**Automatic screwdriving machine with two heads, floor-standing**

**Who needs it, and why**
- Small assembly shops drive M4 cross-recess screws by hand, and torque and speed vary.
- They order from our catalogue, change products often and do their own servicing. One operator must load one station while the other works.
- Mid-priced: cost matters, but a missed screw costs the customer more.

**What it must do**
- Run two stations independently, and hold each part while it is being screwed.
- Supply and drive screws with heads up to 8 mm, using standard quarter-inch bits.
- Tighten to 3 N m, with the torque set by program, and report a bad screw.
- Carry a 10 kg part at each station.
- Reach at least 250 mm across, 350 mm deep and 80 mm high with each head.
- Travel at 700 mm/s or more in the horizontal plane.
- Return to a screw position within 0.1 mm.

**Where it stands**
- Indoors, on an ordinary workshop floor. It rolls into place, then stands firm and level.
- In working position, at most 1,650 mm wide, 800 mm deep and 1,700 mm high, with controls, screw supply and all powered motion.
- Parts rest 850 to 1,100 mm above the floor.
- At most 200 kg.

**Supplies and safety**
- 230 V single phase, 700 W in a working cycle.
- Shop air at 5 to 7 bar.
- Emergency stop to ISO 13850, with no restart until someone resets it. A raised head must not fall when power fails.

**Volume**
- 300 machines a year. Processes and suppliers are open.

The designer's answer:

**What the loads come to**

A station carries a 10 kg part (98 N) and about 79 N of push from the head, 177 N together. A table must also accelerate that part, and a head must hold itself up when power fails.

**1. Tables move front to back; heads move across**

- A beam that travels front to back would tie both heads to one depth, so the stations couldn't run independently. I fix the beam and give each station its own table.
- Both heads share two rails on the beam. Each has 292 mm of travel, from 57 to 349 mm off the middle.
- Each table travels 400 mm and each head 100 mm upright.

**2. Working height comes from a cabinet**

- The cabinet holds the electrics and lifts the bench unit. Its underside is 100 mm up; 580 of frame, a 3 top, 35 of rubber mount, a 4 bottom plate and a 105 base put the deck at 827 mm. The nest's face lies 142 higher, at 969 mm.
- Four feet carry the machine. Raising them lowers it 7 mm onto its castors.

**3. Toothed belts**

- A ballscrew of 10 mm lead would turn at 4,800 rpm for 800 mm/s. A 24-tooth pulley at 3 mm pitch moves 72 mm a turn, so the stepper turns at 667 rpm.
- All six axes share pulley, idler, belt section and belt clamp.

| Axis | Estimated moving mass | Running force | What it gives |
|---|---|---|---|
| X | 7.7 kg | 60 N | 7.8 m/s² |
| Y | 13.7 kg with part | 100 N | 7.3 m/s² |
| Z | 3.6 kg | 70 N | 35 N left after lifting 35 N |

- Peak force is motor torque over 11.46 mm: 1.2 N m gives 105 N on X and Z, 2 N m gives 175 N on Y.
- The Z brake of 2 N m holds 175 N against 35 N of weight.

**4. A closed beam behind an overhanging head**

- The bit stands 132 mm in front of the X carriage's back face. A push of 79 N puts 79 × 132 / 67 = 156 N on each of two rail blocks, whose rails lie 67 mm apart.
- The beam is a closed 102 × 95 mm extrusion with an open channel for rails and belt. It rests on ledges in two 28 × 95 mm posts. Dowels keep its setting.

**5. Screws are fetched by suction**

- Blowing screws down a hose needs a new hose and jaws for each screw size. A bought rotary-disc feeder presents them within the X travel instead, at the cost of its outer 36 mm. Set 35 mm further in, it would leave 221 mm for work, and 250 are needed.
- The screen's upper arm is 217 mm long and holds the screen 8 mm clear of the left feeder. With 180 mm the two would overlap by 27 mm.
- From the nest's middle to the pick-up point is 150 mm, about 0.29 s at 800 mm/s and the acceleration above.
- A sprung sleeve of 8.2 mm bore takes the 8 mm head. At 0.7 bar below the air outside, its bore gives up to 0.07 × 53 = 3.7 N; a screw weighs less than 0.1 N.

**6. The driver floats and measures**

- A clutch driver is set by hand, so I use a 400 W servo with 3.8 N m peak. A disc coupling rated at 6 N m joins it to the spindle. At 3 N m the 8 mm shaft sees 16 × 3,000 / (π × 8³) = 30 MPa.
- The driver hangs on a short rail and rises up to 12 mm. Its spring gives 2.3 N/mm × 10 to 22 mm = 23 to 51 N, and the driver's weight adds about 28 N.
- A screw is good when it reaches torque within its count of turns and a sensor sees the driver down again.

**7. Clamps swing out of the way**

- A fixed overhead clamp would block loading. A bought 25 mm swing cylinder turns its arm 90° in 10 mm, then pulls straight for 10 mm.
- With its 12 mm rod it pulls 378 mm² × 0.5 MPa = 189 N at 5 bar and 264 N at 7 bar.
- The aluminium arm is 17 × 8 mm where its root radius ends, 57 mm from the tip: 264 × 57 / 181 = 83 MPa.
- The nozzle at home passes 10 mm over the open clamp. Clamps swing, and heads cross them, only with Z at home.

**8. Most leads run inside the frame**

- Power and signals rise from the cabinet through two rubber sleeves. Head leads climb inside the posts and cross to the heads in drag chains.
- Clamp air reaches each table through its own chain. The suction tube bows outward to the floating driver.
- The emergency stop's two contacts open a safety relay. Brakes and valves lose power at once; the drives lose it after 0.3 s, time enough to brake from 800 mm/s in about 0.1 s. Only Reset closes it again.

**How it is made, at 300 a year**

- Beam, posts, side rails, fascia and Y bodies: extruded 6063. The beam alone uses 246 m a year, and the die forms channels and cable ways. Rail seats are milled with their shoulders in one set-up.
- X carriages, Z bodies, Z slides, driver brackets and servo plates: milled 6061.
- Cabinet: sawn S235 tube and laser-cut DC01, welded and powder-coated.
- Decks, Z covers and chain shelves: laser-cut; covers and shelves are then folded, with an inside radius no smaller than the sheet's thickness.
- Nozzle body, sleeve and spindle: turned 303. Nests: milled acetal, gentle on parts and cheap to change: four screws free one, and two dowels set the next.
- Bought: motors, drives, rails, belts, feeders, clamp cylinders, valves, controller, screen and pendant.

**How it goes together**

1. Weld and coat the cabinet; fit feet and castors.
2. Build the base with posts, bottom plate, rear panel, fascia and decks. Set it on its mounts, then fit the electrics from the rear.
3. Fit the Y modules, each squared about one dowel. Every closed belt goes round its idler before the idler is screwed down.
4. Fit tables, nests and clamps.
5. Set the beam on its ledges, square it to the Y rails, then ream and dowel.
6. Add Z axes, drivers, feeders and screen.

For service, the rear door exposes every drive. Hatches behind the beam give access to the X motors and belt tension. A worn bit pulls out by its tip with the sleeve pushed back.

**Check against the brief**

- Independent stations, parts held: met for parts that stand 30 to 40 mm above the nest's face at the clamp, with separate axes, clamps and feeders, and 19 mm between the heads at their inner ends.
- M4 screws, 8 mm heads, quarter-inch bits: met by size; pick-up is to be tested.
- 3 N m: met, 3.8 N m for short peaks. Bad-screw report: to be tested.
- 10 kg part: drive force is sufficient, as 100 N bring 13.7 kg to 700 mm/s in 0.7² / (2 × 7.3) = 0.034 m; the fixture is to be tested with a full part.
- Reach: met across, 256 mm: each head travels 292 mm, less the outer 36 mm that the feeder takes. Met in depth, 400 mm, from 151 mm in front of the nest's middle to 249 mm behind it, and in height, 90 mm above the nest's face. Over an 80 mm part that leaves 10 mm for the screw hanging from the nozzle; longer ones need more Z travel.
- Speed: designed for 800 mm/s; to be tested under load.
- Repeatability of 0.1 mm: to be tested. A full motor step is 0.36 mm and there are no encoders on these axes.
- Size: met without the guard, about 1,530 × 720 × 1,500 mm; to be checked with it.
- Loading height: met, 969 mm.
- Rolling and levelling: met, with four castors of 80 kg each for 200 kg at most, and four feet; how firmly the bench unit stands on its rubber mounts is to be tested.
- Mass: met without the guard, estimated at 165 kg. That leaves 35 kg for the guard; the whole is to be weighed.
- 230 V, 700 W: to be tested over a cycle. With everything at its rating the machine draws 7 A, about 1,600 VA.
- Air at 5 to 7 bar: met, with 189 to 264 N of clamp pull.
- Emergency stop and reset: to be tested. Raised head: met, held by the brake.
- 300 a year: processes suit it. Price: not costed; bought units, machining and assembly have to be added up before release.
- Guarding: missed. The model has no guard round the moving heads, no dividing wall and no interlocked doors, so loading one station while the other works is missed too; the installation needs its own risk assessment. Still to be worked out are the guard's frame and its distance from the heads, the doors with their switches, and the circuit by which each door stops its own station. No machine may ship without a guard round both stations and a wall between them as far back as the beam, with an interlocked door to each that stops only that station.

**Trade-offs**

- Clamps have no position switches, so the controller relies on time. This one I can't accept for good: a clamp that sticks leaves its part loose under the driver, so each needs switches for open and clamped before any machine ships.
- Covers and block wipers alone keep dirt out of the Y modules.
- With a head at the middle of the beam, its X chain has only 27 or 33 mm of straight upper run.
- Heads can come within 114 mm, and measure 95 mm over the screw heads on their covers. A runaway head takes 6.2 mm of that 19 mm gap: 1 mm to its buffers, then √(7.7 × 0.8² / 180,000) = 5.2 mm of squeeze. With both inner ends 8 mm nearer the middle the gap would be 3 mm, and the heads could strike each other. The 19 mm also take a 2 mm wall, with 8.5 mm on each side for the overrun. The price is 8 mm of each head's travel.

design.py (build123d, millimetres) builds the pieces and their assembly, and ends with product, the parts list, where each made piece names the folder of its shop programs. Its other words: bodies: what moves as one, the first standing still; joins: how the copies of a body hold; joints: a tree, each at 0 in the pose drawn; stops: copies that meet at the end of a range; couples: gears, screws, belts and cables; followers: pushed along until they touch; springs: their two ends; cables: drawn only; order: each copy with the way it comes from, and how far; show: about six seconds of the product at work; carries: the load of its use; yearly: how many are made in a year; spec: the ratings, loads, sizes and flows of such a product; drives: what moves each axis; tools: tool points with their payload; tolerances: datums, sizes and fits that matter, by piece. Part 1 of 6:

FILE: design.py
"""Twin-head screwdriving robot on a cabinet: two X, two Y and two Z belt axes, two servo spindles, two swing clamps."""

import math
from collections import defaultdict
from contextlib import contextmanager
from dataclasses import dataclass
from functools import cache
from itertools import cycle

from build123d import *


LEFT, RIGHT = -1, 1
SIDES = {LEFT: "left", RIGHT: "right"}
BOTH = (-1, 1)
UP, DOWN, FRONT, BACK, EAST, WEST = (0, 0, 1), (0, 0, -1), (0, -1, 0), (0, 1, 0), (1, 0, 0), (-1, 0, 0)

# ISO metric screws: pitch, clearance hole, counterbore, countersink
PITCH = {3: 0.5, 4: 0.7, 5: 0.8, 6: 1.0, 8: 1.25, 16: 2.0}
CLEARANCE = {3: 3.4, 4: 4.5, 5: 5.5, 6: 6.6, 8: 9.0}
COUNTERBORE = {3: 6.5, 4: 8.0, 5: 10.0, 6: 11.0, 8: 15.0}
COUNTERSINK = 2.24  # times the thread, ISO 10642
DRILL_POINT = 140
CLINCH_HOLE, TAPPING_PILOT = 4.2, 2.3  # for an M3 self-clinching nut or standoff; for a 2.9 sheet-metal screw
DOWEL_D, DOWEL_L, REAMED, PRESS = 4, 8, 0.1, 0.01  # ISO 2338 pin; what a reamer takes; interference of a bearing's seat
LONG_DOWEL_D, LONG_DOWEL_L = 6, 30  # ISO 2338 pin of gantry and nests

# Cabinet
CAB_W, CAB_D, CAB_H = 700, 650, 580
CAB_Y, CAB_LIFT = -25, 100
TUBE, TUBE_WALL, TUBE_R = 40, 2, 4
CAB_TOP_T, PANEL_T, PANEL_R, PANEL_FLANGE, PANEL_GAP, PANEL_INSET = 3, 1.5, 2, 12, 0.05, 1.5
LEG_X, LEG_Y = (CAB_W - TUBE) / 2, (CAB_D - TUBE) / 2
SPAN_X, SPAN_Y, SPAN_Z = CAB_W - 2 * TUBE, CAB_D - 2 * TUBE, CAB_H - 2 * TUBE
PLUG_T = 16
CASTOR_X, CASTOR_Y, CASTOR_PLATE_T = 305, (-200, 213), 8
RIVET_NUT = (4, 6.1, 11)  # thread, hole, length
MOUNT_D, MOUNT_H, MOUNT_STUD = 40, 35, 16

# Base: heights from the deck's face
BASE_H, BASE_X, BASE_FRONT, BASE_REAR = 105, 402, -305, 301
DECK_T, DECK_X, DECK_SEAM = 8, 376, 0.5
SIDE_WALL, LEDGE_X, LEDGE_T, T_SLOT_X = 8, 362, 6, 389
BOTTOM_T, REAR_T = 4, 3
DECK_Z = CAB_LIFT + CAB_H + CAB_TOP_T + MOUNT_H + BOTTOM_T + BASE_H
BAR_X, BAR_W, BAR_H = 381, 30, 25
UPPER_BARS, LOWER_BARS = (-230, 100), (-270, 220)
FASCIA_X, FASCIA_WALL, CAP_T = 408, 3, 2
FASCIA_TOP, FASCIA_NOSE, FASCIA_FOOT, FASCIA_SLOPE = -314, -357, -343, 42
FASCIA_DROP = (FASCIA_TOP - FASCIA_NOSE) * math.tan(math.radians(FASCIA_SLOPE))
FASCIA_PORTS = [(-314, -7), (-351, -44), (-351, -70), (-337, -103)]
BUTTON_D, BUTTON_PITCH, STOP_D, STOP_X, KEYPAD_X = 19, 51, 22, 347, -280
KEYPAD_CUT, KEYPAD_STUDS = (140, 36), (73.5, 10)
SWITCH_AT, PENDANT_SOCKET_AT, FEEDER_SOCKET_AT, AIR_HOLE_AT = (-258, -56), (-200, -55), (160, -45), (-25, -43)
SWITCH_WALL, SCREEN_HOLE_AT = 3, (287, -55)
DECK_FITTINGS = [(26, 252), (26, 272)]
REGULATOR_AT, REGULATOR_BRACKET_T = (-441, -95, -19), 3
INLET_X, PORTS_X, REAR_Z = 320, (-70, 70), -55

# Posts and beam: the beam's own origin lies in the middle of its front lips
POST_X, POST_W, POST_WALL, POST_FOOT = 408, 28, 5, -112
POST_WAY = (34, 72)  # cable way inside the post, from its front
BEAM_Y, BEAM_Z, BEAM_D, BEAM_H, BEAM_WALL = 178, 1218, 95, 102, 3
BEAM_FLOOR, BEAM_WEB = 25, 6
BEAM_X = POST_X + 2  # each end of the beam rests on a ledge in its post
HATCH_L, HATCH_H = 68, 77  # in the beam's rear wall, behind each motor
BEAM_PORTS = [(y, z) for y in (25, 85) for z in (-43, 43)]
BEAM_CABLE_X, CABLE_WAY_Y = 318, sum(POST_WAY) / 2
COVER_Y, COVER_H, COVER_T, COVER_SCREW_X, COVER_SCREW_Z = -14, 82, 3, 430, 20.5
TRAY_T, TRAY_X, TRAY_FRONT = 1.5, 335, 65.5

# Belt stage, the same on all six axes: HTD 3M, 24 teeth, 72 mm a turn; heights from the floor of its channel
TEETH, BELT_PITCH, BELT_W, BELT_T, BELT_TOOTH, BELT_Z = 24, 3, 15, 1.2, 1.2, 1.5
PULLEY_R, PULLEY_FLANGE_D = 11.08, 27
BELT_LEAD = TEETH * BELT_PITCH
CARRIER_Z = 19  # underside of each carriage over the belt
TOOTH_TIP, BELT_BACK = PULLEY_R - BELT_TOOTH, PULLEY_R + BELT_T  # each strand fills the room between these
JAW_TEETH, JAW_L, JAW_Y, JAW_BOSS, BACKING_T, HEEL_H = 6, 19, 6.5, (16, 3.5, 12), 4, 1.5  # boss: length, back, underside
ANCHOR_L, ANCHOR_Y, ANCHOR_Z = 26, (2.5, 20), CARRIER_Z + 3  # pocket for jaw and backing in each carriage
FLAG_L, FLAG_Y, FLAG_T, SENSOR_W = 16, -2, 0.8, 12.6  # the sensor stands 1.6 clear of the teeth of the return strand
FLAG_EDGE, FLAG_TAIL = 6, (3, 9)  # tail: length, height; it keeps the X sensor dark on the buffers, and runs between the idler's flanges
BUFFER_D, BUFFER_L, BUFFER_GAP = 12, 25, 1
CHAIN_FLOOR, CHAIN_LIFT = 2, 2.3  # of the end brackets of a drag chain; of its lower run
NEMA23, NEMA23_HOLES, NEMA23_PILOT, MOTOR_SHAFT, TENSION = 57, 47.14, 38.1, 8, 4  # NEMA 23 flange
RAIL_W, RAIL_H, RAIL_PITCH, BLOCK_W, BLOCK_H = 12, 8, 25, 27, 13  # MGN12 profile rail
SHORT_BLOCK, LONG_BLOCK = (34.7, 15), (45.4, 20)  # MGN12C and MGN12H: length, holes along the rail
RAIL_SHOULDER, SEAT_STOCK = 2, 0.5  # each rail lies against a shoulder; what the mill takes off an extruded seat

# X axes
X_TRAVEL, X_INNER = 292, 57
HEAD_X = {LEFT: -199, RIGHT: 187}
X_RAIL_Z, X_RAIL_L, X_PULLEY, X_IDLER, X_SENSOR = 33.5, 770, 377.5, 19, 35.5
CARRIAGE_W, BRIDGE_Z, BRIDGE_BACK, MOTOR_PLATE_T = 70, (42, 62), -1.5, 4
X_CHAIN = dict(width=30, height=18, rise=99.5, bend=60, upper=38, lower=58, link=20, holes=(14, 6))  # holes: from the moving end
X_CHAIN_Y = 109
X_SHELF_X, X_SHELF_W = X_CHAIN["upper"] - sum(X_CHAIN["holes"]) / 2, 18

# Y axes: from the middle of a module, on the deck
Y_TRAVEL, Y_X, Y_MID, Y_POSE = 400, 174, 3, 18
Y_W, Y_H, Y_L, Y_FLOOR, Y_WALL_H, Y_SLIT = 124, 33, 592, 3, 18, 6
Y_RAIL_X, Y_RAIL_L, Y_PULLEY, Y_IDLER, Y_BLOCKS, Y_SENSOR = 36, 570, 260, -280, 50, 60
SADDLE_L, SADDLE_Z, CHEEK_W = Y_L - Y_TRAVEL - 2 * (BUFFER_L + BUFFER_GAP), 19, 12
TABLE_W, TABLE_L, TABLE_Z, TABLE_T, TABLE_GRID = 150, 200, 38, 8, 20
RISER_W, RISER_T, RISER_H, RISER_X, RISER_Y = 36, 10, 50, (-50, 30), 80
FIXTURE_X, FIXTURE_L, FIXTURE_T = (-97, 72), 260, 10
FIXTURE_Z = TABLE_Z + TABLE_T + RISER_H
NEST_W, NEST_L, NEST_T, NEST_X, NEST_LIFT = 120, 258, 21, 12, 15
NEST_JAWS, NEST_JAW_H = [(26, 62, -34, -48), (14, 78, 37, -40), (26, 58, -34, 80), (14, 60, 37, 94)], 27  # width, length, middle
SPACER_W, SPACER_R, SPACER_SEAT, INSERT_D = 16, 3.5, 2, 8
CLAMP_X, CLAMP_FOOT, CLAMP_FOOT_H, CLAMP_D, CLAMP_FLAT, CLAMP_REACH = -71, 40, 23, 35, 16, 78
CLAMP_H, CLAMP_ARM_Z, CLAMP_ARM_T, CLAMP_ROD_D = 71, 97, 13, 12
CLAMP_BOSS, CLAMP_ROOT_R = 12, 10  # the boss runs out into the arm at 45 degrees, with this radius
CLAMP_BORE, CLAMP_STROKE, SWING_STROKE, SWING, CAM_PIN_D, CAM_PIN_Z, PISTON_Z = 25, 20, 10, 90, 3, 26, (49, 54)
Y_CHAIN = dict(width=20, height=15, rise=108, bend=85, upper=112, lower=217, link=18, holes=(17, 7))
Y_CHAIN_X = -116

# Z axes: from the back of the Z body, at the height of the beam's middle
Z_TRAVEL, HEAD_Y = 100, -18
Z_RISE = 25  # up to home, where the nozzle passes 10 over the open clamp
Z_W, Z_T, Z_WEB, Z_BOTTOM, Z_TOP = 89, 14, 8, -70, 218
Z_RAIL_X, Z_RAIL_L, Z_RAIL_Z, Z_PULLEY, Z_IDLER, Z_CLAMP, Z_BLOCKS = 28, 205, 51.5, 187, -32, 101 - Z_RISE, 31
SLIDE_W, SLIDE_T, SLIDE_TOP = 84, 10, 152 - Z_RISE
SLIDE_Y = -Z_WEB - CARRIER_Z
Z_COVER_T, Z_COVER_R, Z_COVER_FRONT, Z_COVER_REAR, Z_POCKET_Z, Z_MOUTH, Z_CAP_T = 1.5, 12, -67, 88.5, 113, -2, 6
Z_MOUTH_D = Z_COVER_R + Z_COVER_T + 1
VENT_L, VENT_W, VENT_Y, VENT_Z, VENT_PITCH = 38, 6, 56, 182.5, 15.3
CHAIN_SHELF_Z = BEAM_H / 2 + TRAY_T + X_CHAIN["rise"]

# Driver: from the bit's axis, on the face of the servo's plate
BIT_Y, DRIVER_Z, FLOAT_TRAVEL, SLEEVE_TRAVEL = -108, -9, 12, 12
FLOAT_Y = SLIDE_Y - SLIDE_T - BIT_Y
FLOAT_BLOCK_Z, FLOAT_RAIL_L, FLOAT_ROD_Y, FLOAT_ROD_L, FLOAT_LUG_T = -35, 70, 52, 50, 10
GREEN_W, GREEN_D, GREEN_H, GREEN_WALL, GREEN_CHAMFER, GREEN_BASE_T, GREEN_CAP_T = 80, 66, 127, 2, 5, 8, 5
GREEN_PORTS = (35.5, 22)
SERVO, SERVO_CIRCLE, SERVO_PILOT, SERVO_SHAFT = 60, 70, 50, 14  # 60 mm servo flange
PLATE_T, BRACKET_W, BRACKET_Z, COLLAR_T = 11, 56, -72, 15
NECK_D, NOZZLE_D, NOZZLE_TOP, NOZZLE_Z, PORT_Z = 30, 39, -56, -116, -89
NUT_D, NUT_H, NUT_THREAD, NUT_PITCH, NUT_SPIGOT = 31, 12, 27, 1.5, 8
SLEEVE_D, SLEEVE_TIP_D, SLEEVE_BORE, SLEEVE_FLANGE_T, TIP_Z = 15, 12.5, 8.2, 2, -175
SLEEVE_MOUTH, PORT_FACE = 0.6, (9, 1)  # lead-in for the head of an M4 screw; spot face under each elbow
SPRING_SEAT_Z, SPINDLE_D, SPINDLE_TOP, SPINDLE_END, COUPLING_Z = -84, 8, -31, -110, -44
SLEEVE_TOP = NOZZLE_Z + NUT_SPIGOT + SLEEVE_FLANGE_T
BIT_HEX, BIT_L, BIT_SHANK, BIT_NECK, BIT_D, BIT_TIP = 6.35, 75, 25, (4.7, 9.5), 4.5, TIP_Z + 6  # ISO 1173 E 6.3; neck: diameter, from the end
FLOAT_SENSOR_X, FLOAT_SENSOR_W, FLOAT_SENSOR_Z = 23.5, 8, (1, 30)  # it sees the servo plate's tail while a screw stands proud

# Feeders and their shelves
FEEDER_X, FEEDER_L, FEEDER_W, FEEDER_H, FEEDER_LOW, FEEDER_STEP, PICK_X = 456, 271, 162, 181, 94, -43, -120
FEEDER_Y = BEAM_Y + HEAD_Y + BIT_Y
SHELF_T, SHELF_Z, SHELF_Y, SHELF_LEG_T, SHELF_LEG_L = 8, 2, 72, 12, 140
STANDOFF_D, STANDOFF_H, STANDOFF_X, STANDOFF_Y = 14, 44, 129, 68
STOP_L, STOP_WALL, STOP_H, STOP_PLAY = 21, 7, 16, 0.5
SHELF_SETTING = 4  # the leg slides so far in its slots, to bring the feeder's pick point under the bit

# Screen and its arm
SHOULDER_AT, UPPER_ARM, UPPER_ARM_ANGLE, FOREARM, FOREARM_ANGLE = (-455, BEAM_Y + BEAM_D / 2, 1166), 217, 163, 165, 241
BAR_T, LUG_T, KNUCKLE_D, ARM_W, WASHER_T = 21, 34, 24, 14, 1.6
SHOULDER_W, SHOULDER_L, SHOULDER_TOP, SHOULDER_GAP, PIVOT_BORE = 44, 156, 60, 2, 8.2
ARM_FACE = LUG_T / 2 + WASHER_T
TIES, TIE_W, TIE_T, SCREEN_LEAD = (30, 105, 187, 50), 3.6, 1, 5  # along the upper arm; the last along the forearm
BOX_W, BOX_H, BOX_D, BOX_T, BOX_TILT, BOX_RETURN, WRIST_REACH = 286, 212, 72, 1.5, 5, 16, 42
LID_T, SCREEN_DROP = 3, 6
SCREEN_CUT, SCREEN_BEZEL, BUSH_Y = (192, 138), (203, 149), 50

# Electrics, on a plate that faces the cabinet's door: middle in x and over the floor, then width, height and depth
BACKPLATE_W, BACKPLATE_H, BACKPLATE_T, BACKPLATE_Y, BACKPLATE_Z = 600, 470, 3, 50, 395
UPRIGHT_X, UPRIGHT_L = LEG_X - TUBE, CAB_H - TUBE - PANEL_T
MOTOR_SUPPLY, CHOPPER, LOGIC_SUPPLY = ((160, 240), (225, 124, 41)), ((-15, 240), (70, 100, 41)), ((-150, 240), (129, 97, 30))
CONTROLLER = ((-180, 520), (190, 120, 32))
BOARD_AT, BOARD_SIZE, BOARD_HOLES, BOARD_LIFT = (-170, 370), (110, 80, 1.6), (50, 35), 12
STEPPER_DRIVE, SERVO_DRIVE, DRIVE_Z, PLUG_H = (34, 118, 76), (40, 160, 135), 520, 6
DRIVE_X = {"y": (-58, -15), "x": (28, 71), "z": (114, 157), "spindle": (205, 255)}  # left, right
DIN_UNITS = {"Circuit breaker": (233,), "Terminal block": (185,), "Contactor": (133, 83), "Safety relay": (31,), "Fuse block": (-23,)}
DIN_SIZES = {"Circuit breaker": (36, 80, 70), "Terminal block": (48, 56, 46), "Contactor": (45, 58, 64), "Safety relay": (45, 84, 72), "Fuse block": (50, 70, 56)}
DIN_AT, DIN_L = (100, 362), 340
FAN_X, FAN_Z = 70, 460  # in the door, over the cabinet's underside
DUCT_AT, DUCT_D, DUCT_WALL = {"power": (110, 160), "signal": (-130, 160)}, 63, 3  # rubber sleeves from the base into the cabinet

# Valves and ejectors, on the inside of the base's rear panel: middle in x, then width, height and depth
DUMP_VALVE, MANIFOLD, VALVE_H, VALVE_X = (-343, (36, 56, 50)), (-262, (96, 56, 22)), 28, (-30, -10, 10, 30)
EJECTORS = {s: (s * 122, (24, 60, 48)) for s in BOTH}

# Where each group of pieces has its origin
CABINET = Pos(0, CAB_Y, CAB_LIFT)
BASE = Pos(0, 0, DECK_Z)
BEAM = Pos(0, BEAM_Y, BEAM_Z)
SLOPE = Pos(0, (FASCIA_TOP + FASCIA_NOSE) / 2, -FASCIA_DROP / 2) * Rot(FASCIA_SLOPE, 0, 0)
X_STAGE = Plane((-X_PULLEY, BEAM_FLOOR, 0), x_dir=EAST, z_dir=FRONT).location
Y_STAGE = Plane((0, Y_PULLEY, Y_FLOOR), x_dir=FRONT, z_dir=UP).location
Z_STAGE = Plane((0, -Z_WEB, Z_PULLEY), x_dir=DOWN, z_dir=FRONT).location
X_CARRIER = Plane((0, BEAM_FLOOR, 0), x_dir=EAST, z_dir=FRONT).location
Y_CARRIER = Plane((0, 0, Y_FLOOR), x_dir=FRONT, z_dir=UP).location
Z_CARRIER = Plane((0, -Z_WEB, Z_CLAMP), x_dir=DOWN, z_dir=FRONT).location
DRIVER = Pos(0, BIT_Y, DRIVER_Z)
TILT = Pos(0, -WRIST_REACH, 0) * Rot(-BOX_TILT, 0, 0) * Pos(0, -BOX_D - LID_T, -SCREEN_DROP)
POST_Z = DECK_Z - BEAM_Z


# ---------------------------------------------------------------- features


def pairs(a, b):
    """The four corners of a rectangle about the origin."""
    return [(i * a, j * b) for i in BOTH for j in BOTH]


def facing(point, way):
    return Plane(point, z_dir=way).location


def point_of(frame, *point):
    return tuple(round(v, 3) for v in (frame * Pos(*point)).position)


def way_of(frame, way):
    return tuple(round(b - a, 4) for a, b in zip(frame.position, (frame * Pos(*way)).position))


def block(x0, x1, y0, y1, z0, z1, mode=Mode.ADD):
    with Locations(((x0 + x1) / 2, (y0 + y1) / 2, (z0 + z1) / 2)):
        Box(abs(x1 - x0), abs(y1 - y0), abs(z1 - z0), mode=mode)


def rods(d, length, way, points, mode=Mode.ADD):
    """Cylinders that start at the points and run along way."""
    with Locations(*[facing(p, way) for p in points]):
        Cylinder(d / 2, length, align=(Align.CENTER, Align.CENTER, Align.MIN), mode=mode)


def holes(d, depth, way, points):
    rods(d, depth, way, points, Mode.SUBTRACT)


def pads(width, height, radius, depth, plane, points, mode=Mode.ADD):
    """Rectangles with round corners at the points of a plane, extruded from it; slots if the radius is half a side."""
    with BuildSketch(plane) as sketch:
        with Locations(*points):
            if 2 * radius >= min(width, height):
                SlotOverall(max(width, height), min(width, height), rotation=0 if width > height else 90)
            elif radius:
                RectangleRounded(width, height, radius)
            else:
                Rectangle(width, height)
    extrude(sketch.sketch, amount=depth, dir=plane.z_dir, mode=mode)


def windows(width, height, radius, depth, plane, points):
    pads(width, height, radius, depth, plane, points, Mode.SUBTRACT)


def outline(points):
    """A polygon as a face in the XY plane; a third number rounds that corner."""
    with BuildSketch() as sketch:
        Polygon(*[p[:2] for p in points], align=None)
        for x, y, radius in (p for p in points if len(p) == 3):
            fillet(sketch.vertices().sort_by_distance((x, y, 0))[0], radius)
    face = sketch.face()
    return face if face.normal_at().Z > 0 else -face


def prism(points, depth, plane=Plane.XY, mode=Mode.ADD):
    extrude(plane * outline(points), amount=depth, dir=plane.z_dir, mode=mode)


def mirrored(half):
    """A whole outline from its right half."""
    return [*half, *[(-p[0], *p[1:]) for p in reversed(half)]]


def turned(points, mode=Mode.ADD):
    """A body of revolution about Z, from (radius, z) corners."""
    revolve(Plane.XZ * outline(points), Axis.Z, mode=mode)


def folded(points, t, r, depth, plane):
    """A bent strip: points are the corners of its middle line, r the inside radius."""
    corners = [Vector(*p) for p in points]
    ways = [(b - a).normalized() for a, b in zip(corners, corners[1:])]
    faces = []
    for side in BOTH:
        face = []
        for corner, a, b in zip(corners, [ways[0], *ways], [*ways, ways[-1]]):
            p = corner + Vector(0, 0, side).cross(a + b) * (t / 2 / (1 + a.dot(b)))
            turn = side * a.cross(b).Z
            face.append((p.X, p.Y, r if turn > 0 else r + t) if abs(turn) > 1e-6 else (p.X, p.Y))
        faces.append(face)
    prism(faces[0] + faces[1][::-1], depth, plane)


def across_x(x):
    return Plane.YZ.offset(x)


def across_y(y):
    """The plane with x and z as its axes; it faces the front."""
    return Plane.XZ.offset(-y)


def level(z):
    return Plane.XY.offset(z)


@dataclass
class Screws:
    """A pattern of like screws. points: where the heads bear; grip: what they clamp; sunk: depth of the counterbore."""

    head: str
    d: int
    length: float
    grip: float
    up: tuple
    points: list
    sunk: float = 0
    locked: bool = False

    @property
    def name(self):
        return f"{self.head} screw {'M' * (self.d in PITCH)}{self.d}x{self.length}" + " with thread lock" * self.locked

    def seen_from(self, frame, sunk=None):
        return Screws(self.head, self.d, self.length, self.grip, way_of(frame, self.up),
            [point_of(frame, *p) for p in self.points], self.sunk if sunk is None else sunk)

    def threads(self, depth):
        """The tapped holes that a bought part has for these screws."""
        return [thread(False, self.d, Vector(p) - Vector(self.up) * self.grip, Vector(p) - Vector(self.up) * (self.grip + depth)) for p in self.points]


def thread(male, d, start, end, pitch=None):
    return {"male": male, "d": d, "pitch": pitch or PITCH[d], "from": [round(v, 3) for v in start], "to": [round(v, 3) for v in end]}


@cache
def hole_form(*corners):
    with BuildPart() as form:
        turned([(0, corners[0][1]), *corners, *([(0, corners[-1][1])] if corners[-1][0] else [])])
    return form.part


def sink(form, screws):
    with Locations(*[facing(p, screws.up) for p in screws.points]):
        add(form, mode=Mode.SUBTRACT)


def clearance(*patterns):
    """Clearance holes, with their counterbores or countersinks."""
    for s in patterns:
        r, rim = CLEARANCE[s.d] / 2, COUNTERSINK * s.d / 2
        mouth = [(rim, 0), (r, r - rim)] if s.head == "Countersunk" else [(COUNTERBORE[s.d] / 2, s.sunk), (COUNTERBORE[s.d] / 2, 0), (r, 0)] if s.sunk else [(r, 0)]
        sink(hole_form(*mouth, (r, -s.grip)), s)


def blind_form(d, top, engaged):
    """A blind tapped hole: thread, the drilled room under it, and the drill's point."""
    depth = math.ceil(engaged + 1.5 * PITCH[d])
    drilled, core = depth + math.ceil(4 * PITCH[d]) / 2 + 0.5, round(d - PITCH[d], 1) / 2
    return hole_form((d / 2, top), (d / 2, top - depth), (core, top - depth), (core, top - drilled),
        (0, top - drilled - core / math.tan(math.radians(DRILL_POINT / 2))))


def tapped(*patterns, through=0):
    """Tapped holes: blind, or through a wall of that thickness."""
    for s in patterns:
        sink(hole_form((s.d / 2, -s.grip), (s.d / 2, -s.grip - through)) if through else blind_form(s.d, -s.grip, s.length - s.grip), s)


def tapped_at(d, engaged, up, points):
    """Blind tapped holes for the studs of bought parts."""
    tapped(Screws("Stud", d, engaged, 0, up, points))


def pilots(d, screws, wall):
    """Plain holes in the sheet under the screws, for their nuts or for the thread that they cut."""
    sink(hole_form((d / 2, -screws.grip), (d / 2, -screws.grip - wall)), screws)


def stud_hole(frame, wall):
    """For a self-clinching earth stud, in the wall under the frame."""
    holes(4, wall, way_of(frame, DOWN), [frame.position])


def reamed(up, points, d=DOWEL_D, engaged=DOWEL_L / 2):
    """Blind holes for the end of a dowel, with their mouths at the points."""
    r, depth = d / 2, engaged + 0.5
    core, drilled = r - REAMED / 2, depth + 0.6
    with Locations(*[facing(p, up) for p in points]):
        add(hole_form((r, 0), (r, -depth), (core, -depth), (core, -drilled), (0, -drilled - core / math.tan(math.radians(DRILL_POINT / 2)))), mode=Mode.SUBTRACT)


# ---------------------------------------------------------------- screw patterns

# Cabinet
REAR_DOOR_SCREWS = Screws("Button", 4, 10, PANEL_T, BACK, [(x, CAB_D / 2 + PANEL_T, z) for x in (-270, 0, 270) for z in (TUBE / 2, CAB_H - TUBE / 2)])
CASTOR_SCREWS = Screws("Cap", 6, 10, 2.5, DOWN, [(x, y, -2.5) for x, y in pairs(33, 23)])
MOUNT_SCREWS = Screws("Cap", 8, 16, TUBE_WALL + CAB_TOP_T, DOWN, [(s * LEG_X, y - CAB_Y, CAB_H - TUBE_WALL) for s in BOTH for y in LOWER_BARS])
BACKPLATE_SCREWS = Screws("Button", 4, 12, BACKPLATE_T, BACK, [(s * UPRIGHT_X, BACKPLATE_Y, BACKPLATE_Z + z) for s in BOTH for z in (-220, 0, 220)])
UPRIGHT_AT = {s: Pos(s * UPRIGHT_X, BACKPLATE_Y - BACKPLATE_T - TUBE / 2, CAB_LIFT + CAB_H - UPRIGHT_L / 2) * Rot(0, 90, 0) for s in BOTH}
FAN_AT = [Plane((s * FAN_X, CAB_D / 2, FAN_Z), x_dir=WEST, z_dir=BACK).location for s in BOTH]

# Base
BAR_SCREWS = Screws("Countersunk", 5, 16, LEDGE_T, UP, [(x, y, 0) for x, y in pairs(LEDGE_X + 7, 7.5)])
UPPER_BAR_AT = [Pos(0, y, -DECK_T) for y in UPPER_BARS]
LOWER_BAR_AT = [Pos(0, y, -BASE_H) * Rot(180, 0, 0) for y in LOWER_BARS]
DECK_SCREW_X = 21  # under holes in the Y body
DECK_BAR_X = [s * (Y_X + x) for s in BOTH for x in (-DECK_SCREW_X, DECK_SCREW_X)]
BOTTOM_SCREWS = Screws("Button", 4, 10, BOTTOM_T, DOWN, [(s * 383, y, -BASE_H - BOTTOM_T) for s in BOTH for y in (-295, -100, 100, 285)])
REAR_SCREWS = Screws("Button", 4, 12, REAR_T, BACK, [(s * (BASE_X - SIDE_WALL / 2), BASE_REAR + REAR_T, z) for s in BOTH for z in (-25, -82)])
FASCIA_BLOCK_L = 23
FASCIA_BLOCK_SCREWS = Screws("Cap", 4, 30, FASCIA_BLOCK_L, FRONT, [(-FASCIA_X + BASE_X - SIDE_WALL / 2, -FASCIA_BLOCK_L, z) for z in (-9, 9)])
FASCIA_BLOCK_Z = -51.5
FASCIA_TIE_SCREWS = Screws("Button", 4, 10, CAP_T, EAST, [(CAP_T, -14, z) for z in (-19.5, 19.5)])
FASCIA_BLOCK_AT = {s: Pos(s * FASCIA_X, BASE_FRONT, FASCIA_BLOCK_Z) * Rot(0, 90 - 90 * s, 0) for s in BOTH}
POST_PAD_T = POST_X - BASE_X
POST_BOLTS = (17, 83)  # from the front of a post


def deck_screws(s):
    return Screws("Countersunk", 5, 16, DECK_T, UP, [(x, y, 0) for x in DECK_BAR_X if x * s > 0 for y in UPPER_BARS])


def fascia_screws(s):
    return Screws("Button", 4, 10, CAP_T, (s, 0, 0), [(s * (FASCIA_X + CAP_T), y, z) for y, z in FASCIA_PORTS])


def post_screws(s):
    return Screws("Cap", 8, 30, SIDE_WALL + POST_PAD_T, (-s, 0, 0), [(s * (BASE_X - SIDE_WALL), BEAM_Y + y, z) for y in POST_BOLTS for z in (-28, -68)])


def post_dowels(s, x=BASE_X - SIDE_WALL):
    return [(s * x, BEAM_Y + y, -48) for y in POST_BOLTS]


def shelf_leg_screws(s):
    return Screws("Cap", 5, 20, SHELF_LEG_T, (s, 0, 0), [(s * (BASE_X + SHELF_LEG_T), SHELF_Y + y, z) for y in (-50, 50) for z in (-20, -85)])


def foot_screws(size):
    """Two screws through the ears of a unit on the mounting plate."""
    return Screws("Cap", 4, 6, 2, UP, [(k * (size[0] / 2 - 12), k * (size[1] / 2 + 5), 2) for k in BOTH])


def valve_screws(size):
    """Two screws through the rear panel into a unit behind it."""
    return Screws("Button", 4, 10, REAR_T, DOWN, [(k * (size[0] / 2 - 6), k * (size[1] / 2 - 6), -REAR_T) for k in BOTH])


DRIVES = {(axis, s): ((x, DRIVE_Z), SERVO_DRIVE if axis == "spindle" else STEPPER_DRIVE) for axis, pair in DRIVE_X.items() for s, x in zip(BOTH, pair)}
PLATE_UNITS = [("Motor supply", MOTOR_SUPPLY), ("Brake chopper", CHOPPER), ("Logic supply", LOGIC_SUPPLY), ("Motion controller", CONTROLLER),
    *[("Servo drive" if axis == "spindle" else "Stepper drive", unit) for (axis, _), unit in DRIVES.items()]]
AIR_UNITS = [("Dump valve", DUMP_VALVE), ("Valve manifold", MANIFOLD), *[("Vacuum ejector", unit) for unit in EJECTORS.values()]]
DIN_SCREWS = Screws("Cap", 4, 6, 1, UP, [(k * (DIN_L / 2 - 8), 0, 1) for k in (-1, 0, 1)], locked=True)
BOARD_POSTS = [(BOARD_AT[0] + x, BACKPLATE_Y - BACKPLATE_T, BOARD_AT[1] + z) for x, z in pairs(*BOARD_HOLES)]
BOARD_SCREWS = Screws("Button", 3, 6, BOARD_SIZE[2], BACK, [(x, y + BOARD_LIFT + BOARD_SIZE[2], z) for x, y, z in BOARD_POSTS])
EARTH_SCREW = Screws("Cap", 4, 8, 2, UP, [(0, 0, 2)])
FAN_SCREWS = Screws("Button", 4, 10, PANEL_T, UP, [(x, y, PANEL_T) for x, y in pairs(25, 25)])
INLET_SCREWS = Screws("Button", 3, 6, 3, UP, [(k * 18, 0, 3) for k in BOTH])
DSUB_SCREWS = Screws("Button", 3, 6, 1, UP, [(k * 12.5, 0, 1) for k in BOTH])  # 9-way D-sub flange
UNC_4_40, JACK_POST_H, THUMB_SCREW_Z, THUMB_SCREW_L = (2.85, 0.635), 6, 36, 32.5  # a D-sub plug is locked by 4-40 UNC screws in jack posts
REGULATOR_SCREWS = Screws("Cap", 4, 10, REGULATOR_BRACKET_T, WEST, [(-BASE_X - REGULATOR_BRACKET_T, REGULATOR_AT[1] + y, REGULATOR_AT[2] - 22) for y in (-14, 14)])


def on_rear(x):
    return Plane((x, BASE_REAR + REAR_T, REAR_Z), x_dir=WEST, z_dir=BACK).location


def on_side(s, at):
    return Plane((s * BASE_X, *at), x_dir=(0, s, 0), z_dir=(s, 0, 0)).location


def inside_rear(x):
    return Plane((x, BASE_REAR, REAR_Z), x_dir=EAST, z_dir=FRONT).location


def on_plate(x, z):
    return Plane((x, BACKPLATE_Y, z), x_dir=WEST, z_dir=BACK).location


# Earth points: screws in the base and on the mounting plate, studs in thin walls
BOTTOM_EARTHS = {name: Pos(x, y, -BASE_H) for name, x, y in (("mains", 345, 265), ("rear", 280, 265), ("front", 250, -200), (LEFT, -260, 150), (RIGHT, 260, 150))}
RAIL_EARTHS = {s: Plane((s * (BASE_X - SIDE_WALL), 228, -25), x_dir=BACK, z_dir=(-s, 0, 0)).location for s in BOTH}
DECK_EARTHS = {s: Plane((s * Y_X, 150, -DECK_T), x_dir=(-s, 0, 0), z_dir=DOWN).location for s in BOTH}
PLATE_EARTHS = [on_plate(-262, z) for z in (330, 290, 250)]
PANEL_EARTH = Plane((250, BASE_REAR, REAR_Z), x_dir=UP, z_dir=FRONT).location
FASCIA_EARTH = Plane((250, -322, FASCIA_WALL - BASE_H - BOTTOM_T), x_dir=FRONT, z_dir=UP).location
FLOOR_EARTH = Pos(-230, 215, PANEL_T)
DOOR_EARTH = Plane((-150, CAB_D / 2, 200), x_dir=EAST, z_dir=FRONT).location

# Belt stage
MOTOR_HOLES = pairs(NEMA23_HOLES / 2, NEMA23_HOLES / 2)
JAW_SCREWS, Y_JAW_SCREWS = (Screws(head, 3, 8, 3, UP, [(x, JAW_Y, ANCHOR_Z + 3) for x in (-5, 5)]) for head in ("Cap", "Countersunk"))
BACKING_SCREW = Screws("Cap", 3, 12, BELT_TOOTH + BELT_T + BACKING_T, BACK, [(0, BELT_BACK + BACKING_T, BELT_Z + BELT_W + 2)], locked=True)
FLAG_SCREWS = Screws("Button", 3, 6, FLAG_T, DOWN, [(x, FLAG_Y - 4.3, CARRIER_Z - FLAG_T) for x in (-4.5, 4.5)], locked=True)
SENSOR_SCREWS = Screws("Button", 3, 6, 3, UP, [(x, FLAG_Y, 3) for x in (-7, 7)])
IDLER_GRIP = 13  # two bearings and their shim rings


def motor_screws(head, length, grip, locked=False):
    return Screws(head, 4, length, grip, UP, [(x, y, grip) for x, y in MOTOR_HOLES], locked=locked)


def idler_screw(span, length):
    return Screws("Cap", 5, length, IDLER_GRIP, UP, [(span, 0, IDLER_GRIP)], locked=True)


def rail_holes(length):
    count = int((length - 15) // RAIL_PITCH) + 1
    return [(k - (count - 1) / 2) * RAIL_PITCH for k in range(count)]


def rail_screws(length):
    used = {Z_RAIL_L: (0, 2, 5, 7), FLOAT_RAIL_L: (0, 1, 2)}.get(length, range(0, len(rail_holes(length)), 2))
    return Screws("Cap", 3, 8, 3.5, UP, [(rail_holes(length)[k], 0, 3.5) for k in used])


def block_screws(kind):
    return Screws("Cap", 3, 8, 5, UP, [(x, y, BLOCK_H + 5) for x, y in pairs(kind[1] / 2, 10)])


RAIL_SEAT = CARRIER_Z - BLOCK_H
X_RAILS = [X_CARRIER * Pos(0, k * X_RAIL_Z, RAIL_SEAT) for k in BOTH]
Y_RAILS = [Y_CARRIER * Pos(0, k * Y_RAIL_X, SADDLE_Z - BLOCK_H - Y_FLOOR) for k in BOTH]
Z_RAILS = [Z_CARRIER * Pos(Z_CLAMP - Z_RAIL_Z, k * Z_RAIL_X, RAIL_SEAT) for k in BOTH]
Y_BLOCK_AT = [rail * Pos(k * Y_BLOCKS, 0, 0) for rail in Y_RAILS for k in BOTH]
Z_BLOCK_AT = [rail * Pos(Z_RAIL_Z - Z_CLAMP + k * Z_BLOCKS, 0, 0) for rail in Z_RAILS for k in BOTH]
FLOAT_BLOCK_AT = Plane((0, FLOAT_Y, FLOAT_BLOCK_Z), x_dir=DOWN, z_dir=FRONT).location
FLOAT_RAIL_AT = FLOAT_BLOCK_AT * Pos(-7, 0, 0)
X_SPAN, Y_SPAN, Z_SPAN, Z_SENSOR = X_PULLEY - X_IDLER, Y_PULLEY - Y_IDLER, Z_PULLEY - Z_IDLER, Z_PULLEY - Z_CLAMP - Z_RISE
HALF = {LEFT: Rot(0, 0, 0), RIGHT: Rot(0, 180, 0)}  # the right X drive is the left one turned over

# Beam
MOTOR_PLATE_SCREWS = Screws("Cap", 4, 10, MOTOR_PLATE_T, DOWN, [(x, y, -BEAM_WEB - MOTOR_PLATE_T) for x, y in pairs(18, 32.5)])
TRAY_SCREWS = Screws("Button", 3, 6, TRAY_T, UP, [(x, TRAY_FRONT + 5, BEAM_H / 2 + TRAY_T) for x in (-325, -120, 120, 325)])
HATCH_SCREWS = Screws("Button", 3, 6, CAP_T, BACK, [(BEAM_X - x, BEAM_D + CAP_T, k * 44.5) for x in (22, 60) for k in BOTH])
X_BUFFER_Z, X_BUFFER_SEATS = 12, {-1: CARRIAGE_W / 2, 1: X_INNER - 5 - BUFFER_GAP - BUFFER_L}  # toward the post, toward the middle
BEAM_DOWEL_DEPTH = 9
MIDDLE_SCREWS = Screws("Button", 4, 45, BEAM_FLOOR - COVER_Y, FRONT, [(0, COVER_Y, k * COVER_SCREW_Z) for k in BOTH])


def beam_screws(s):
    return Screws("Cap", 5, 30, POST_X + POST_W - 6 - BEAM_X, (s, 0, 0), [(s * (POST_X + POST_W - 6), y, z) for y, z in BEAM_PORTS], sunk=6)


def beam_dowel(s):
    return s * BEAM_X, BEAM_FLOOR, -33


def cover_screws(s):
    return Screws("Button", 4, 20, -COVER_Y, FRONT, [(s * COVER_SCREW_X, COVER_Y, k * COVER_SCREW_Z) for k in BOTH])


def end_plate_screws(s):
    return Screws("Button", 4, 10, CAP_T, (s, 0, 0), [(s * (POST_X + POST_W + CAP_T), y, z) for y in (8, 87) for z in (-30, 30)])


def post_cap_screws(s):
    return Screws("Button", 3, 6, CAP_T, UP, [(s * (POST_X + POST_W / 2), y, BEAM_H / 2 + CAP_T) for y in (10, 76)])


# Y module and fixture
Y_BODY_SCREWS = Screws("Cap", 4, 16, 8, UP, [(k * 56, y, 8) for k in BOTH for y in (-265, -100, 205)], sunk=Y_WALL_H - 8)
Y_END_SCREWS = Screws("Button", 4, 10, CAP_T, FRONT, [(k * 47, -Y_L / 2 - CAP_T, 4.3) for k in BOTH])
Y_LID_SCREWS = Screws("Button", 3, 8, CAP_T, FRONT, [(k * 57.5, -Y_L / 2 - CAP_T, 28.5) for k in BOTH])
Y_PIVOT = (56, -245, 0)
Y_ENDS = [Rot(0, 0, 0), Rot(0, 0, 180)]
Y_BUFFERS = {k: [(i * 45.5, k * SADDLE_L / 2, SADDLE_Z + 4) for i in BOTH] for k in BOTH}
TABLE_SCREWS = Screws("Countersunk", 4, 16, TABLE_T, UP, [(k * (TABLE_W - CHEEK_W) / 2, y, TABLE_Z + TABLE_T) for k in BOTH for y in (-85, 0, 85)])
RISER_SCREW = Screws("Cap", 4, 12, 6, UP, [(0, 0, 6)])
RISER_DOWEL = (13, 0, 0)
RISER_TOP_SCREW = Screws("Countersunk", 6, 16, FIXTURE_T, UP, [(0, 0, RISER_H + FIXTURE_T)])
SPACERS = [(k * 50, y) for k in BOTH for y in (-118, 0, 118)]
NEST_SCREWS = Screws("Cap", 5, 35, NEST_LIFT + NEST_T - 11, UP, [(x, y, NEST_T - 11) for x, y in SPACERS if y], sunk=11)
NEST_DOWELS, NEST_DOWEL_DEPTH = [(0, k * 100, 0) for k in BOTH], 6  # the first enters a hole, the second a slot
CLAMP_SCREWS = Screws("Cap", 4, 25, 17, UP, [(x, y, 17) for x, y in pairs(15.5, 15.5)], sunk=CLAMP_FOOT_H - 17)
CLAMP_ARM_SCREW = Screws("Cap", 6, 20, CLAMP_ARM_T - 4, UP, [(0, 0, CLAMP_ARM_T)], locked=True)
CLAMP_TIP_SCREW = Screws("Countersunk", 4, 16, 8, UP, [(0, CLAMP_REACH, CLAMP_ARM_T)])
Y_SHELF_SCREWS = Screws("Button", 4, 10, 2, UP, [(FIXTURE_X[0] + 9, y, FIXTURE_Z + FIXTURE_T + 2) for y in (-10, 10)])
Y_SHELF_Y = Y_CHAIN["upper"] - 12


def chain_screws(chain):
    """Through the floor of the chain's moving end link."""
    return Screws("Button", 3, 6, CHAIN_FLOOR, UP, [(chain["upper"] - x, 0, chain["rise"] + CHAIN_FLOOR) for x in chain["holes"]])


def chain_foot_screws(chain):
    """Through the bracket at its fixed end."""
    return Screws("Countersunk", 3, 8, CHAIN_FLOOR + TRAY_T * (chain is X_CHAIN), UP, [(chain["lower"] - 12 + k * 5, 0, CHAIN_FLOOR) for k in BOTH])


def x_chain_at(s):
    return BEAM * Pos(HEAD_X[s], HEAD_Y + X_CHAIN_Y, BEAM_H / 2 + TRAY_T) * Rot(0, 0, 90 - 90 * s)


def y_chain_at(s):
    return BASE * Pos(s * (Y_X + Y_CHAIN_X), Y_MID + Y_POSE, 0) * Rot(0, 0, 90)


X_CHAIN_FEET = [chain_foot_screws(X_CHAIN).seen_from(BEAM.inverse() * x_chain_at(s)) for s in BOTH]


def riser_at(s):
    return [Rot(0, 0, 90 - 90 * s) * Pos(x, k * RISER_Y, TABLE_Z + TABLE_T) for x in RISER_X for k in BOTH]


def nest_at(s):
    return Pos(s * NEST_X, 0, FIXTURE_Z + FIXTURE_T + NEST_LIFT)


def nest_dowels(s):
    """Their holes in the face of the fixture plate."""
    return [point_of(nest_at(s), x, y, -NEST_LIFT) for x, y, _ in NEST_DOWELS]


def clamp_at(s):
    return Pos(s * CLAMP_X, 0, FIXTURE_Z + FIXTURE_T)


def y_shelf_at(s):
    return Pos(0, Y_SHELF_Y, 0) * Rot(0, 0, 90 - 90 * s)


# Z axis and driver
Z_BODY_SCREWS = Screws("Cap", 5, 25, BRIDGE_BACK - HEAD_Y, BACK, [(x, BRIDGE_BACK - HEAD_Y, z) for x, z in pairs(28, 56.5)])  # from behind, over and under the beam
Z_BUFFERS = [(k * 39, -Z_T - RAIL_SHOULDER, z) for k in BOTH for z in (-54, 156)]
Z_CAP_SCREWS = Screws("Countersunk", 4, 12, Z_CAP_T, UP, [(k * 37, -Z_T / 2, Z_TOP + Z_CAP_T) for k in BOTH])
Z_REAR_FOOT_SCREWS = Screws("Button", 3, 6, Z_COVER_T, BACK, [(k * 38, Z_COVER_T, Z_POCKET_Z - 26) for k in BOTH], locked=True)
Z_GUARD_SCREWS = Screws("Button", 3, 6, Z_COVER_T, DOWN, [(k * 36, -Z_T / 2, Z_BOTTOM - Z_COVER_T) for k in BOTH], locked=True)
Z_DOWELS, PLATE_DOWELS = [(k * 20.5, 0, k * 48) for k in BOTH], [(k * 11, 42, -PLATE_T) for k in BOTH]
Z_REAR_TOP_SCREWS = Screws("Button", 3, 8, Z_COVER_T, BACK, [(k * 30, Z_COVER_REAR, Z_TOP + Z_CAP_T / 2) for k in BOTH])
X_SHELF_HOLES = [X_CHAIN["upper"] - x - X_SHELF_X for x in X_CHAIN["holes"]]
X_SHELF_SCREWS = Screws("Button", 3, 6, 2, BACK, [(x, Z_COVER_REAR + 2, CHAIN_SHELF_Z - 15) for x in X_SHELF_HOLES])
FLOAT_LUG_SCREWS = Screws("Cap", 4, 20, BLOCK_H - 0.5, FRONT, [(k * 12, FLOAT_Y - BLOCK_H + 0.5, 24) for k in BOTH])
FLOAT_SENSOR_SCREWS = Screws("Cap", 3, 12, FLOAT_SENSOR_W, FRONT, [(0, FLOAT_Y - FLOAT_SENSOR_W, z) for z in (17, 25)], locked=True)
FLOAT_LEAD_AT = (39, 172)  # its hole in the Z body
PLATE_SCREWS = Screws("Cap", 4, 12, 5, UP, [(k * 21, y, 5 - PLATE_T) for k in BOTH for y in (41, 52)], sunk=PLATE_T - 5)
COLLAR_SCREWS = Screws("Cap", 4, 25, 15.5, FRONT, [(k * 22, -15, BRACKET_Z + COLLAR_T / 2) for k in BOTH], sunk=4)
SERVO_SCREWS = Screws("Cap", 5, 16, 7, UP, [(x, y, 7) for x, y in pairs(*[round(SERVO_CIRCLE / math.sqrt(8), 2)] * 2)])
GREEN_FOOT_SCREWS = Screws("Cap", 3, 25, PLATE_T + GREEN_BASE_T, DOWN, [(x, y, -PLATE_T) for x, y in pairs(*GREEN_PORTS)])
GREEN_TOP = GREEN_BASE_T + GREEN_H + GREEN_CAP_T
GREEN_CAP_SCREWS = Screws("Countersunk", 3, 10, GREEN_CAP_T, UP, [(x, y, GREEN_TOP) for x, y in pairs(*GREEN_PORTS)])
Z_COVER_X = Z_W / 2 + Z_COVER_T
FILTER_Z, CABLE_HOLE, GROMMET_D = 185, 6.6, 12

Z_SLOT_X, Z_SLOT_Z, Z_SLOT_L = 35, 193, 36  # for the leads of motor, brake and sensor
Z_GROMMET_AT = (point_of(Z_STAGE, Z_SENSOR, FLAG_Y, 0)[0], 22, Z_POCKET_Z)


def x_shelf_at(s):
    return Pos(s * X_SHELF_X, 0, 0)


def z_cover_screws(s):
    return Screws("Button", 3, 6, Z_COVER_T, (s, 0, 0), [(s * Z_COVER_X, -6, z) for z in (-22, 102)], locked=True)


def filter_screws(s):
    return Screws("Tapping", 2.9, 9.5, 3, (s, 0, 0), [(s * (Z_COVER_X + 3), 24, FILTER_Z + k * 15) for k in BOTH])


# Shelves: about the feeder's middle, on the shelf's face
SHELF_LEG_TOP_SCREWS = Screws("Cap", 5, 12, 2.5, UP, [(BASE_X + SHELF_LEG_T / 2 - FEEDER_X, y, 2.5 - SHELF_T) for y in (-54, -18, 18, 54)], sunk=SHELF_T - 2.5)
STANDOFF_LOW_SCREWS = Screws("Countersunk", 5, 16, SHELF_T, DOWN, [(x, y, -SHELF_T) for x, y in pairs(STANDOFF_X, STANDOFF_Y)])
STANDOFF_TOP_SCREWS = Screws("Countersunk", 5, 16, SHELF_T, UP, [(x, y + SHELF_Y - FEEDER_Y, 0) for x, y in pairs(STANDOFF_X, STANDOFF_Y)])
STOP_SCREWS = Screws("Cap", 4, 16, SHELF_T, DOWN, [(STOP_WALL / 2, STOP_WALL / 2, -SHELF_T)])
STOP_AT = [Pos(i * (FEEDER_L / 2 + STOP_PLAY), j * (FEEDER_W / 2 + STOP_PLAY), 0) * Rot(0, 0, 90 * k)
    for k, (i, j) in enumerate([(1, 1), (-1, 1), (-1, -1), (1, -1)])]

# Screen, arm and pendant
SHOULDER = Pos(*SHOULDER_AT)
SHOULDER_BACK = -POST_X - POST_W - SHOULDER_AT[0]
SHOULDER_FACE = KNUCKLE_D / 2 + 0.5
SHOULDER_SCREWS = Screws("Countersunk", 5, 12, SHOULDER_BACK - SHOULDER_FACE, WEST, [(SHOULDER_FACE, y, z) for y, z in pairs(10, 69)])
SHOULDER_BOLT = Screws("Cap", 8, 100, 2 * (ARM_FACE + BAR_T) + WASHER_T + SHOULDER_GAP, UP, [(0, 0, ARM_FACE + BAR_T + WASHER_T)], locked=True)
ELBOW_BOLT = Screws("Cap", 8, 65, 2 * ARM_FACE + BAR_T - 8.5, UP, [(UPPER_ARM, 0, ARM_FACE + BAR_T - 8.5)], sunk=8.5, locked=True)
WRIST_SCREWS = Screws("Cap", 4, 12, LID_T, FRONT, [(k * 11, BOX_D, z + SCREEN_DROP) for k in BOTH for z in (-18, 24)], locked=True)
LID_SCREWS = Screws("Button", 3, 6, LID_T, BACK, [(x, BOX_D + LID_T, z) for x, z in pairs(BOX_W / 2 - 11, 80)], locked=True)
SCREEN_CLAMP_SCREWS = Screws("Cap", 4, 8, 3, BACK, [(k * 84, 33, z) for k in BOTH for z in (-40, 40)])
CRADLE_Z = 995 - BEAM_Z
CRADLE_Y, CRADLE_W, CRADLE_TABS = 49.5, 84, (78, 24, 32, 25)  # tabs: room between them, reach, lower edge, height
CRADLE_SCREWS = Screws("Countersunk", 3, 8, 2.5, EAST, [(POST_X + POST_W + 2.5, y, CRADLE_Z + 70) for y in (17, 82)])
CLIP_AT = [(-POST_X - POST_W, BEAM_Y + 77, z) for z in (950, 1070)]


# ---------------------------------------------------------------- cabinet


def square_tube(length):
    pads(TUBE, TUBE, TUBE_R, length, across_x(-length / 2), [(0, 0)])
    windows(TUBE - 2 * TUBE_WALL, TUBE - 2 * TUBE_WALL, TUBE_R - TUBE_WALL, length, across_x(-length / 2), [(0, 0)])


@cache
def make_cabinet_tube(length):
    with BuildPart() as tube:
        square_tube(length)
    return tube.part


@cache
def make_cabinet_rear_rail():
    with BuildPart() as tube:
        square_tube(SPAN_X)
        holes(RIVET_NUT[1], TUBE_WALL, FRONT, [(x, TUBE / 2, 0) for x, _, _ in REAR_DOOR_SCREWS.points[::2]])
    return tube.part


@cache
def make_cabinet_top_rail():
    with BuildPart() as tube:
        square_tube(SPAN_Y)
        for d, k in ((CLEARANCE[8], 1), (COUNTERBORE[8], -1)):  # the screw's head passes the lower wall
            holes(d, TUBE_WALL, (0, 0, -k), [(y - CAB_Y, 0, k * TUBE / 2) for y in LOWER_BARS])
    return tube.part


@cache
def make_cabinet_upright():
    with BuildPart() as tube:
        square_tube(UPRIGHT_L)
        pilots(RIVET_NUT[1], BACKPLATE_SCREWS.seen_from(UPRIGHT_AT[RIGHT].inverse()), TUBE_WALL)
    return tube.part


def tray(width, height, depth, t, r):
    """A sheet on the XY plane with four flanges folded up, and a relief in each corner."""
    x, y, relief = (width - t) / 2, (height - t) / 2, r + t + 0.5
    folded([(-x, depth), (-x, t / 2), (x, t / 2), (x, depth)], t, r, height - 2 * relief, across_y(height / 2 - relief))
    folded([(-y, depth), (-y, t / 2), (y, t / 2), (y, depth)], t, r, width - 2 * relief, across_x(relief - width / 2))


@cache
def make_cabinet_panel(span):
    with BuildPart() as panel:
        tray(span - 2 * PANEL_GAP, SPAN_Z - 2 * PANEL_GAP, PANEL_FLANGE, PANEL_T, PANEL_R)
    return panel.part


@cache
def make_cabinet_top():
    with BuildPart() as top:
        pads(CAB_W, CAB_D, TUBE_R, CAB_TOP_T, Plane.XY, [(0, 0)])
        holes(CLEARANCE[8], CAB_TOP_T, UP, [(x, y, 0) for x, y, _ in MOUNT_SCREWS.points])
        holes(DUCT_D + 5, CAB_TOP_T, UP, [(x, y - CAB_Y, 0) for x, y in DUCT_AT.values()])
    return top.part


@cache
def make_cabinet_floor():
    x, y = SPAN_X / 2 - 1, SPAN_Y / 2 - 1
    with BuildPart() as floor:
        prism(mirrored([(x, -LEG_Y), (x, -y, 2), (LEG_X, -y), (LEG_X, y), (x, y, 2), (x, LEG_Y)]), PANEL_T)
        stud_hole(FLOOR_EARTH, PANEL_T)
    return floor.part


@cache
def make_cabinet_door():
    face = across_y(CAB_D / 2 + PANEL_T)
    with BuildPart() as door:
        pads(SPAN_X + 30, CAB_H - 16, 5, PANEL_T, face, [(0, CAB_H / 2)])
        windows(80, 6, 3, PANEL_T, face, [(x, z) for x in (-100, 0, 100) for z in (80, 100, 120)])
        windows(42, 4, 2, PANEL_T, face, [(s * FAN_X, FAN_Z + z) for s in BOTH for z in range(-16, 17, 8)])
        clearance(REAR_DOOR_SCREWS, *map(FAN_SCREWS.seen_from, FAN_AT))
        stud_hole(DOOR_EARTH, PANEL_T)
    return door.part


@cache
def make_mounting_plate():
    with BuildPart() as plate:
        pads(BACKPLATE_W, BACKPLATE_H, 5, BACKPLATE_T, across_y(BACKPLATE_Y), [(0, BACKPLATE_Z)])
        clearance(BACKPLATE_SCREWS)
        holes(CLINCH_HOLE, BACKPLATE_T, BACK, BOARD_POSTS)
        tapped(*[foot_screws(size).seen_from(on_plate(*at)) for _, (at, size) in PLATE_UNITS], DIN_SCREWS.seen_from(on_plate(*DIN_AT)),
            *map(EARTH_SCREW.seen_from, PLATE_EARTHS), through=BACKPLATE_T)
    return plate.part


@cache
def make_foot_plug():
    side = TUBE - 2 * TUBE_WALL - 0.1
    with BuildPart() as plug:
        pads(side, side, 3, PLUG_T, Plane.XY, [(0, 0)])
        holes(16, PLUG_T, UP, [(0, 0, 0)])
    return plug.part


@cache
def make_castor_plate():
    with BuildPart() as plate:
        pads(86, 66, 4, CASTOR_PLATE_T, Plane.XY, [(0, 0)])
        tapped(CASTOR_SCREWS, through=CASTOR_PLATE_T)
    return plate.part


# ---------------------------------------------------------------- base


def side_rail_section(s):
    """C section with a T-slot on top, two grooves outside, and ledges for the deck and the cross bars."""
    inner, under = BASE_X - SIDE_WALL, -DECK_T - LEDGE_T
    slot = [(3, 0), (3, -2), (5, -2), (5, -8), (-5, -8), (-5, -2), (-3, -2), (-3, 0)]
    grooves = [(BASE_X - depth, z + dz) for z in (-96, -9) for depth, dz in ((0, -1), (1, -1), (1, 1), (0, 1))]
    corners = [(LEDGE_X, -BASE_H), (BASE_X, -BASE_H, 1), *grooves, (BASE_X, 0, 1), *[(T_SLOT_X + x, z) for x, z in slot], (DECK_X, 0), (DECK_X, -DECK_T),
               (LEDGE_X, -DECK_T), (LEDGE_X, under), (inner, under, 2), (inner, LEDGE_T - BASE_H, 2), (LEDGE_X, LEDGE_T - BASE_H)]
    return [(s * p[0], *p[1:]) for p in corners]


POST_MOUTH = (34, 44, -60)  # cable way from the base into a post: width, height, middle


@cache
def make_side_rail(s):
    with BuildPart() as rail:
        prism(side_rail_section(s), BASE_REAR - BASE_FRONT, across_y(BASE_REAR))
        outside = Plane((s * (BASE_X - SIDE_WALL), 0, 0), x_dir=BACK, z_dir=EAST).offset((s - 1) / 2 * SIDE_WALL)
        windows(*POST_MOUTH[:2], 6, SIDE_WALL, outside, [(BEAM_Y + CABLE_WAY_Y, POST_MOUTH[2])])
        holes(16, SIDE_WALL, (-s, 0, 0), [(s * BASE_X, *FEEDER_SOCKET_AT)])
        clearance(post_screws(s), *[BAR_SCREWS.seen_from(bar) for bar in UPPER_BAR_AT + LOWER_BAR_AT])
        holes(LONG_DOWEL_D, SIDE_WALL, (s, 0, 0), post_dowels(s))
        tapped(shelf_leg_screws(s), EARTH_SCREW.seen_from(RAIL_EARTHS[s]), through=SIDE_WALL)
        tapped(BOTTOM_SCREWS, through=LEDGE_T)
        tapped(REAR_SCREWS, FASCIA_BLOCK_SCREWS.seen_from(FASCIA_BLOCK_AT[s]))
        if s == RIGHT:
            windows(22, 30, 2.2, SIDE_WALL, outside, [SWITCH_AT])
            windows(19, 11, 2.2, SIDE_WALL, outside, [PENDANT_SOCKET_AT])
            windows(34, 44, 5.5, SIDE_WALL - SWITCH_WALL, outside, [SWITCH_AT])  # leaves the wall that the switch snaps into
            tapped(DSUB_SCREWS.seen_from(on_side(s, PENDANT_SOCKET_AT)), through=SIDE_WALL)
        else:
            holes(GROMMET_D, SIDE_WALL, EAST, [(-BASE_X, *at) for at in (AIR_HOLE_AT, SCREEN_HOLE_AT)])
            tapped(REGULATOR_SCREWS, through=SIDE_WALL)
    return rail.part


@cache
def make_cross_bar():
    with BuildPart() as bar:
        block(-BAR_X, BAR_X, -BAR_W / 2, BAR_W / 2, -BAR_H, 0)
        for s in BOTH:
            block(s * (LEDGE_X - 0.5), s * BAR_X, -BAR_W / 2, BAR_W / 2, -LEDGE_T, 0, Mode.SUBTRACT)
        tapped(BAR_SCREWS)
        tapped_at(5, 8, UP, [(x, 0, 0) for x in DECK_BAR_X])
        tapped_at(8, 12, UP, [(s * LEG_X, 0, 0) for s in BOTH])
    return bar.part


@cache
def make_bottom_plate():
    face = level(-BASE_H - BOTTOM_T)
    with BuildPart() as plate:
        pads(2 * BASE_X, BASE_REAR - BASE_FRONT, 2, BOTTOM_T, face, [(0, (BASE_FRONT + BASE_REAR) / 2)])
        windows(60, 5, 2.5, BOTTOM_T, face, [(x, y) for x in range(-280, 281, 80) for y in (-245, -233, -221)])
        clearance(BOTTOM_SCREWS)
        holes(CLEARANCE[8], BOTTOM_T, DOWN, [(s * LEG_X, y, -BASE_H) for s in BOTH for y in LOWER_BARS])
        holes(DUCT_D, BOTTOM_T, DOWN, [(x, y, -BASE_H) for x, y in DUCT_AT.values()])
        tapped(*map(EARTH_SCREW.seen_from, BOTTOM_EARTHS.values()), through=BOTTOM_T)
    return plate.part


@cache
def make_rear_panel():
    face = across_y(BASE_REAR + REAR_T)
    with BuildPart() as panel:
        pads(2 * BASE_X + 4, BASE_H, 2, REAR_T, face, [(0, -BASE_H / 2)])
        windows(28, 32, 2, REAR_T, face, [(INLET_X, REAR_Z)])
        windows(19, 11, 2, REAR_T, face, [(x, REAR_Z) for x in PORTS_X])
        stud_hole(PANEL_EARTH, REAR_T)
        clearance(REAR_SCREWS, *[valve_screws(size).seen_from(inside_rear(x)) for _, (x, size) in AIR_UNITS])
        tapped(INLET_SCREWS.seen_from(on_rear(INLET_X)), *[DSUB_SCREWS.seen_from(on_rear(x)) for x in PORTS_X], through=REAR_T)
    return panel.part
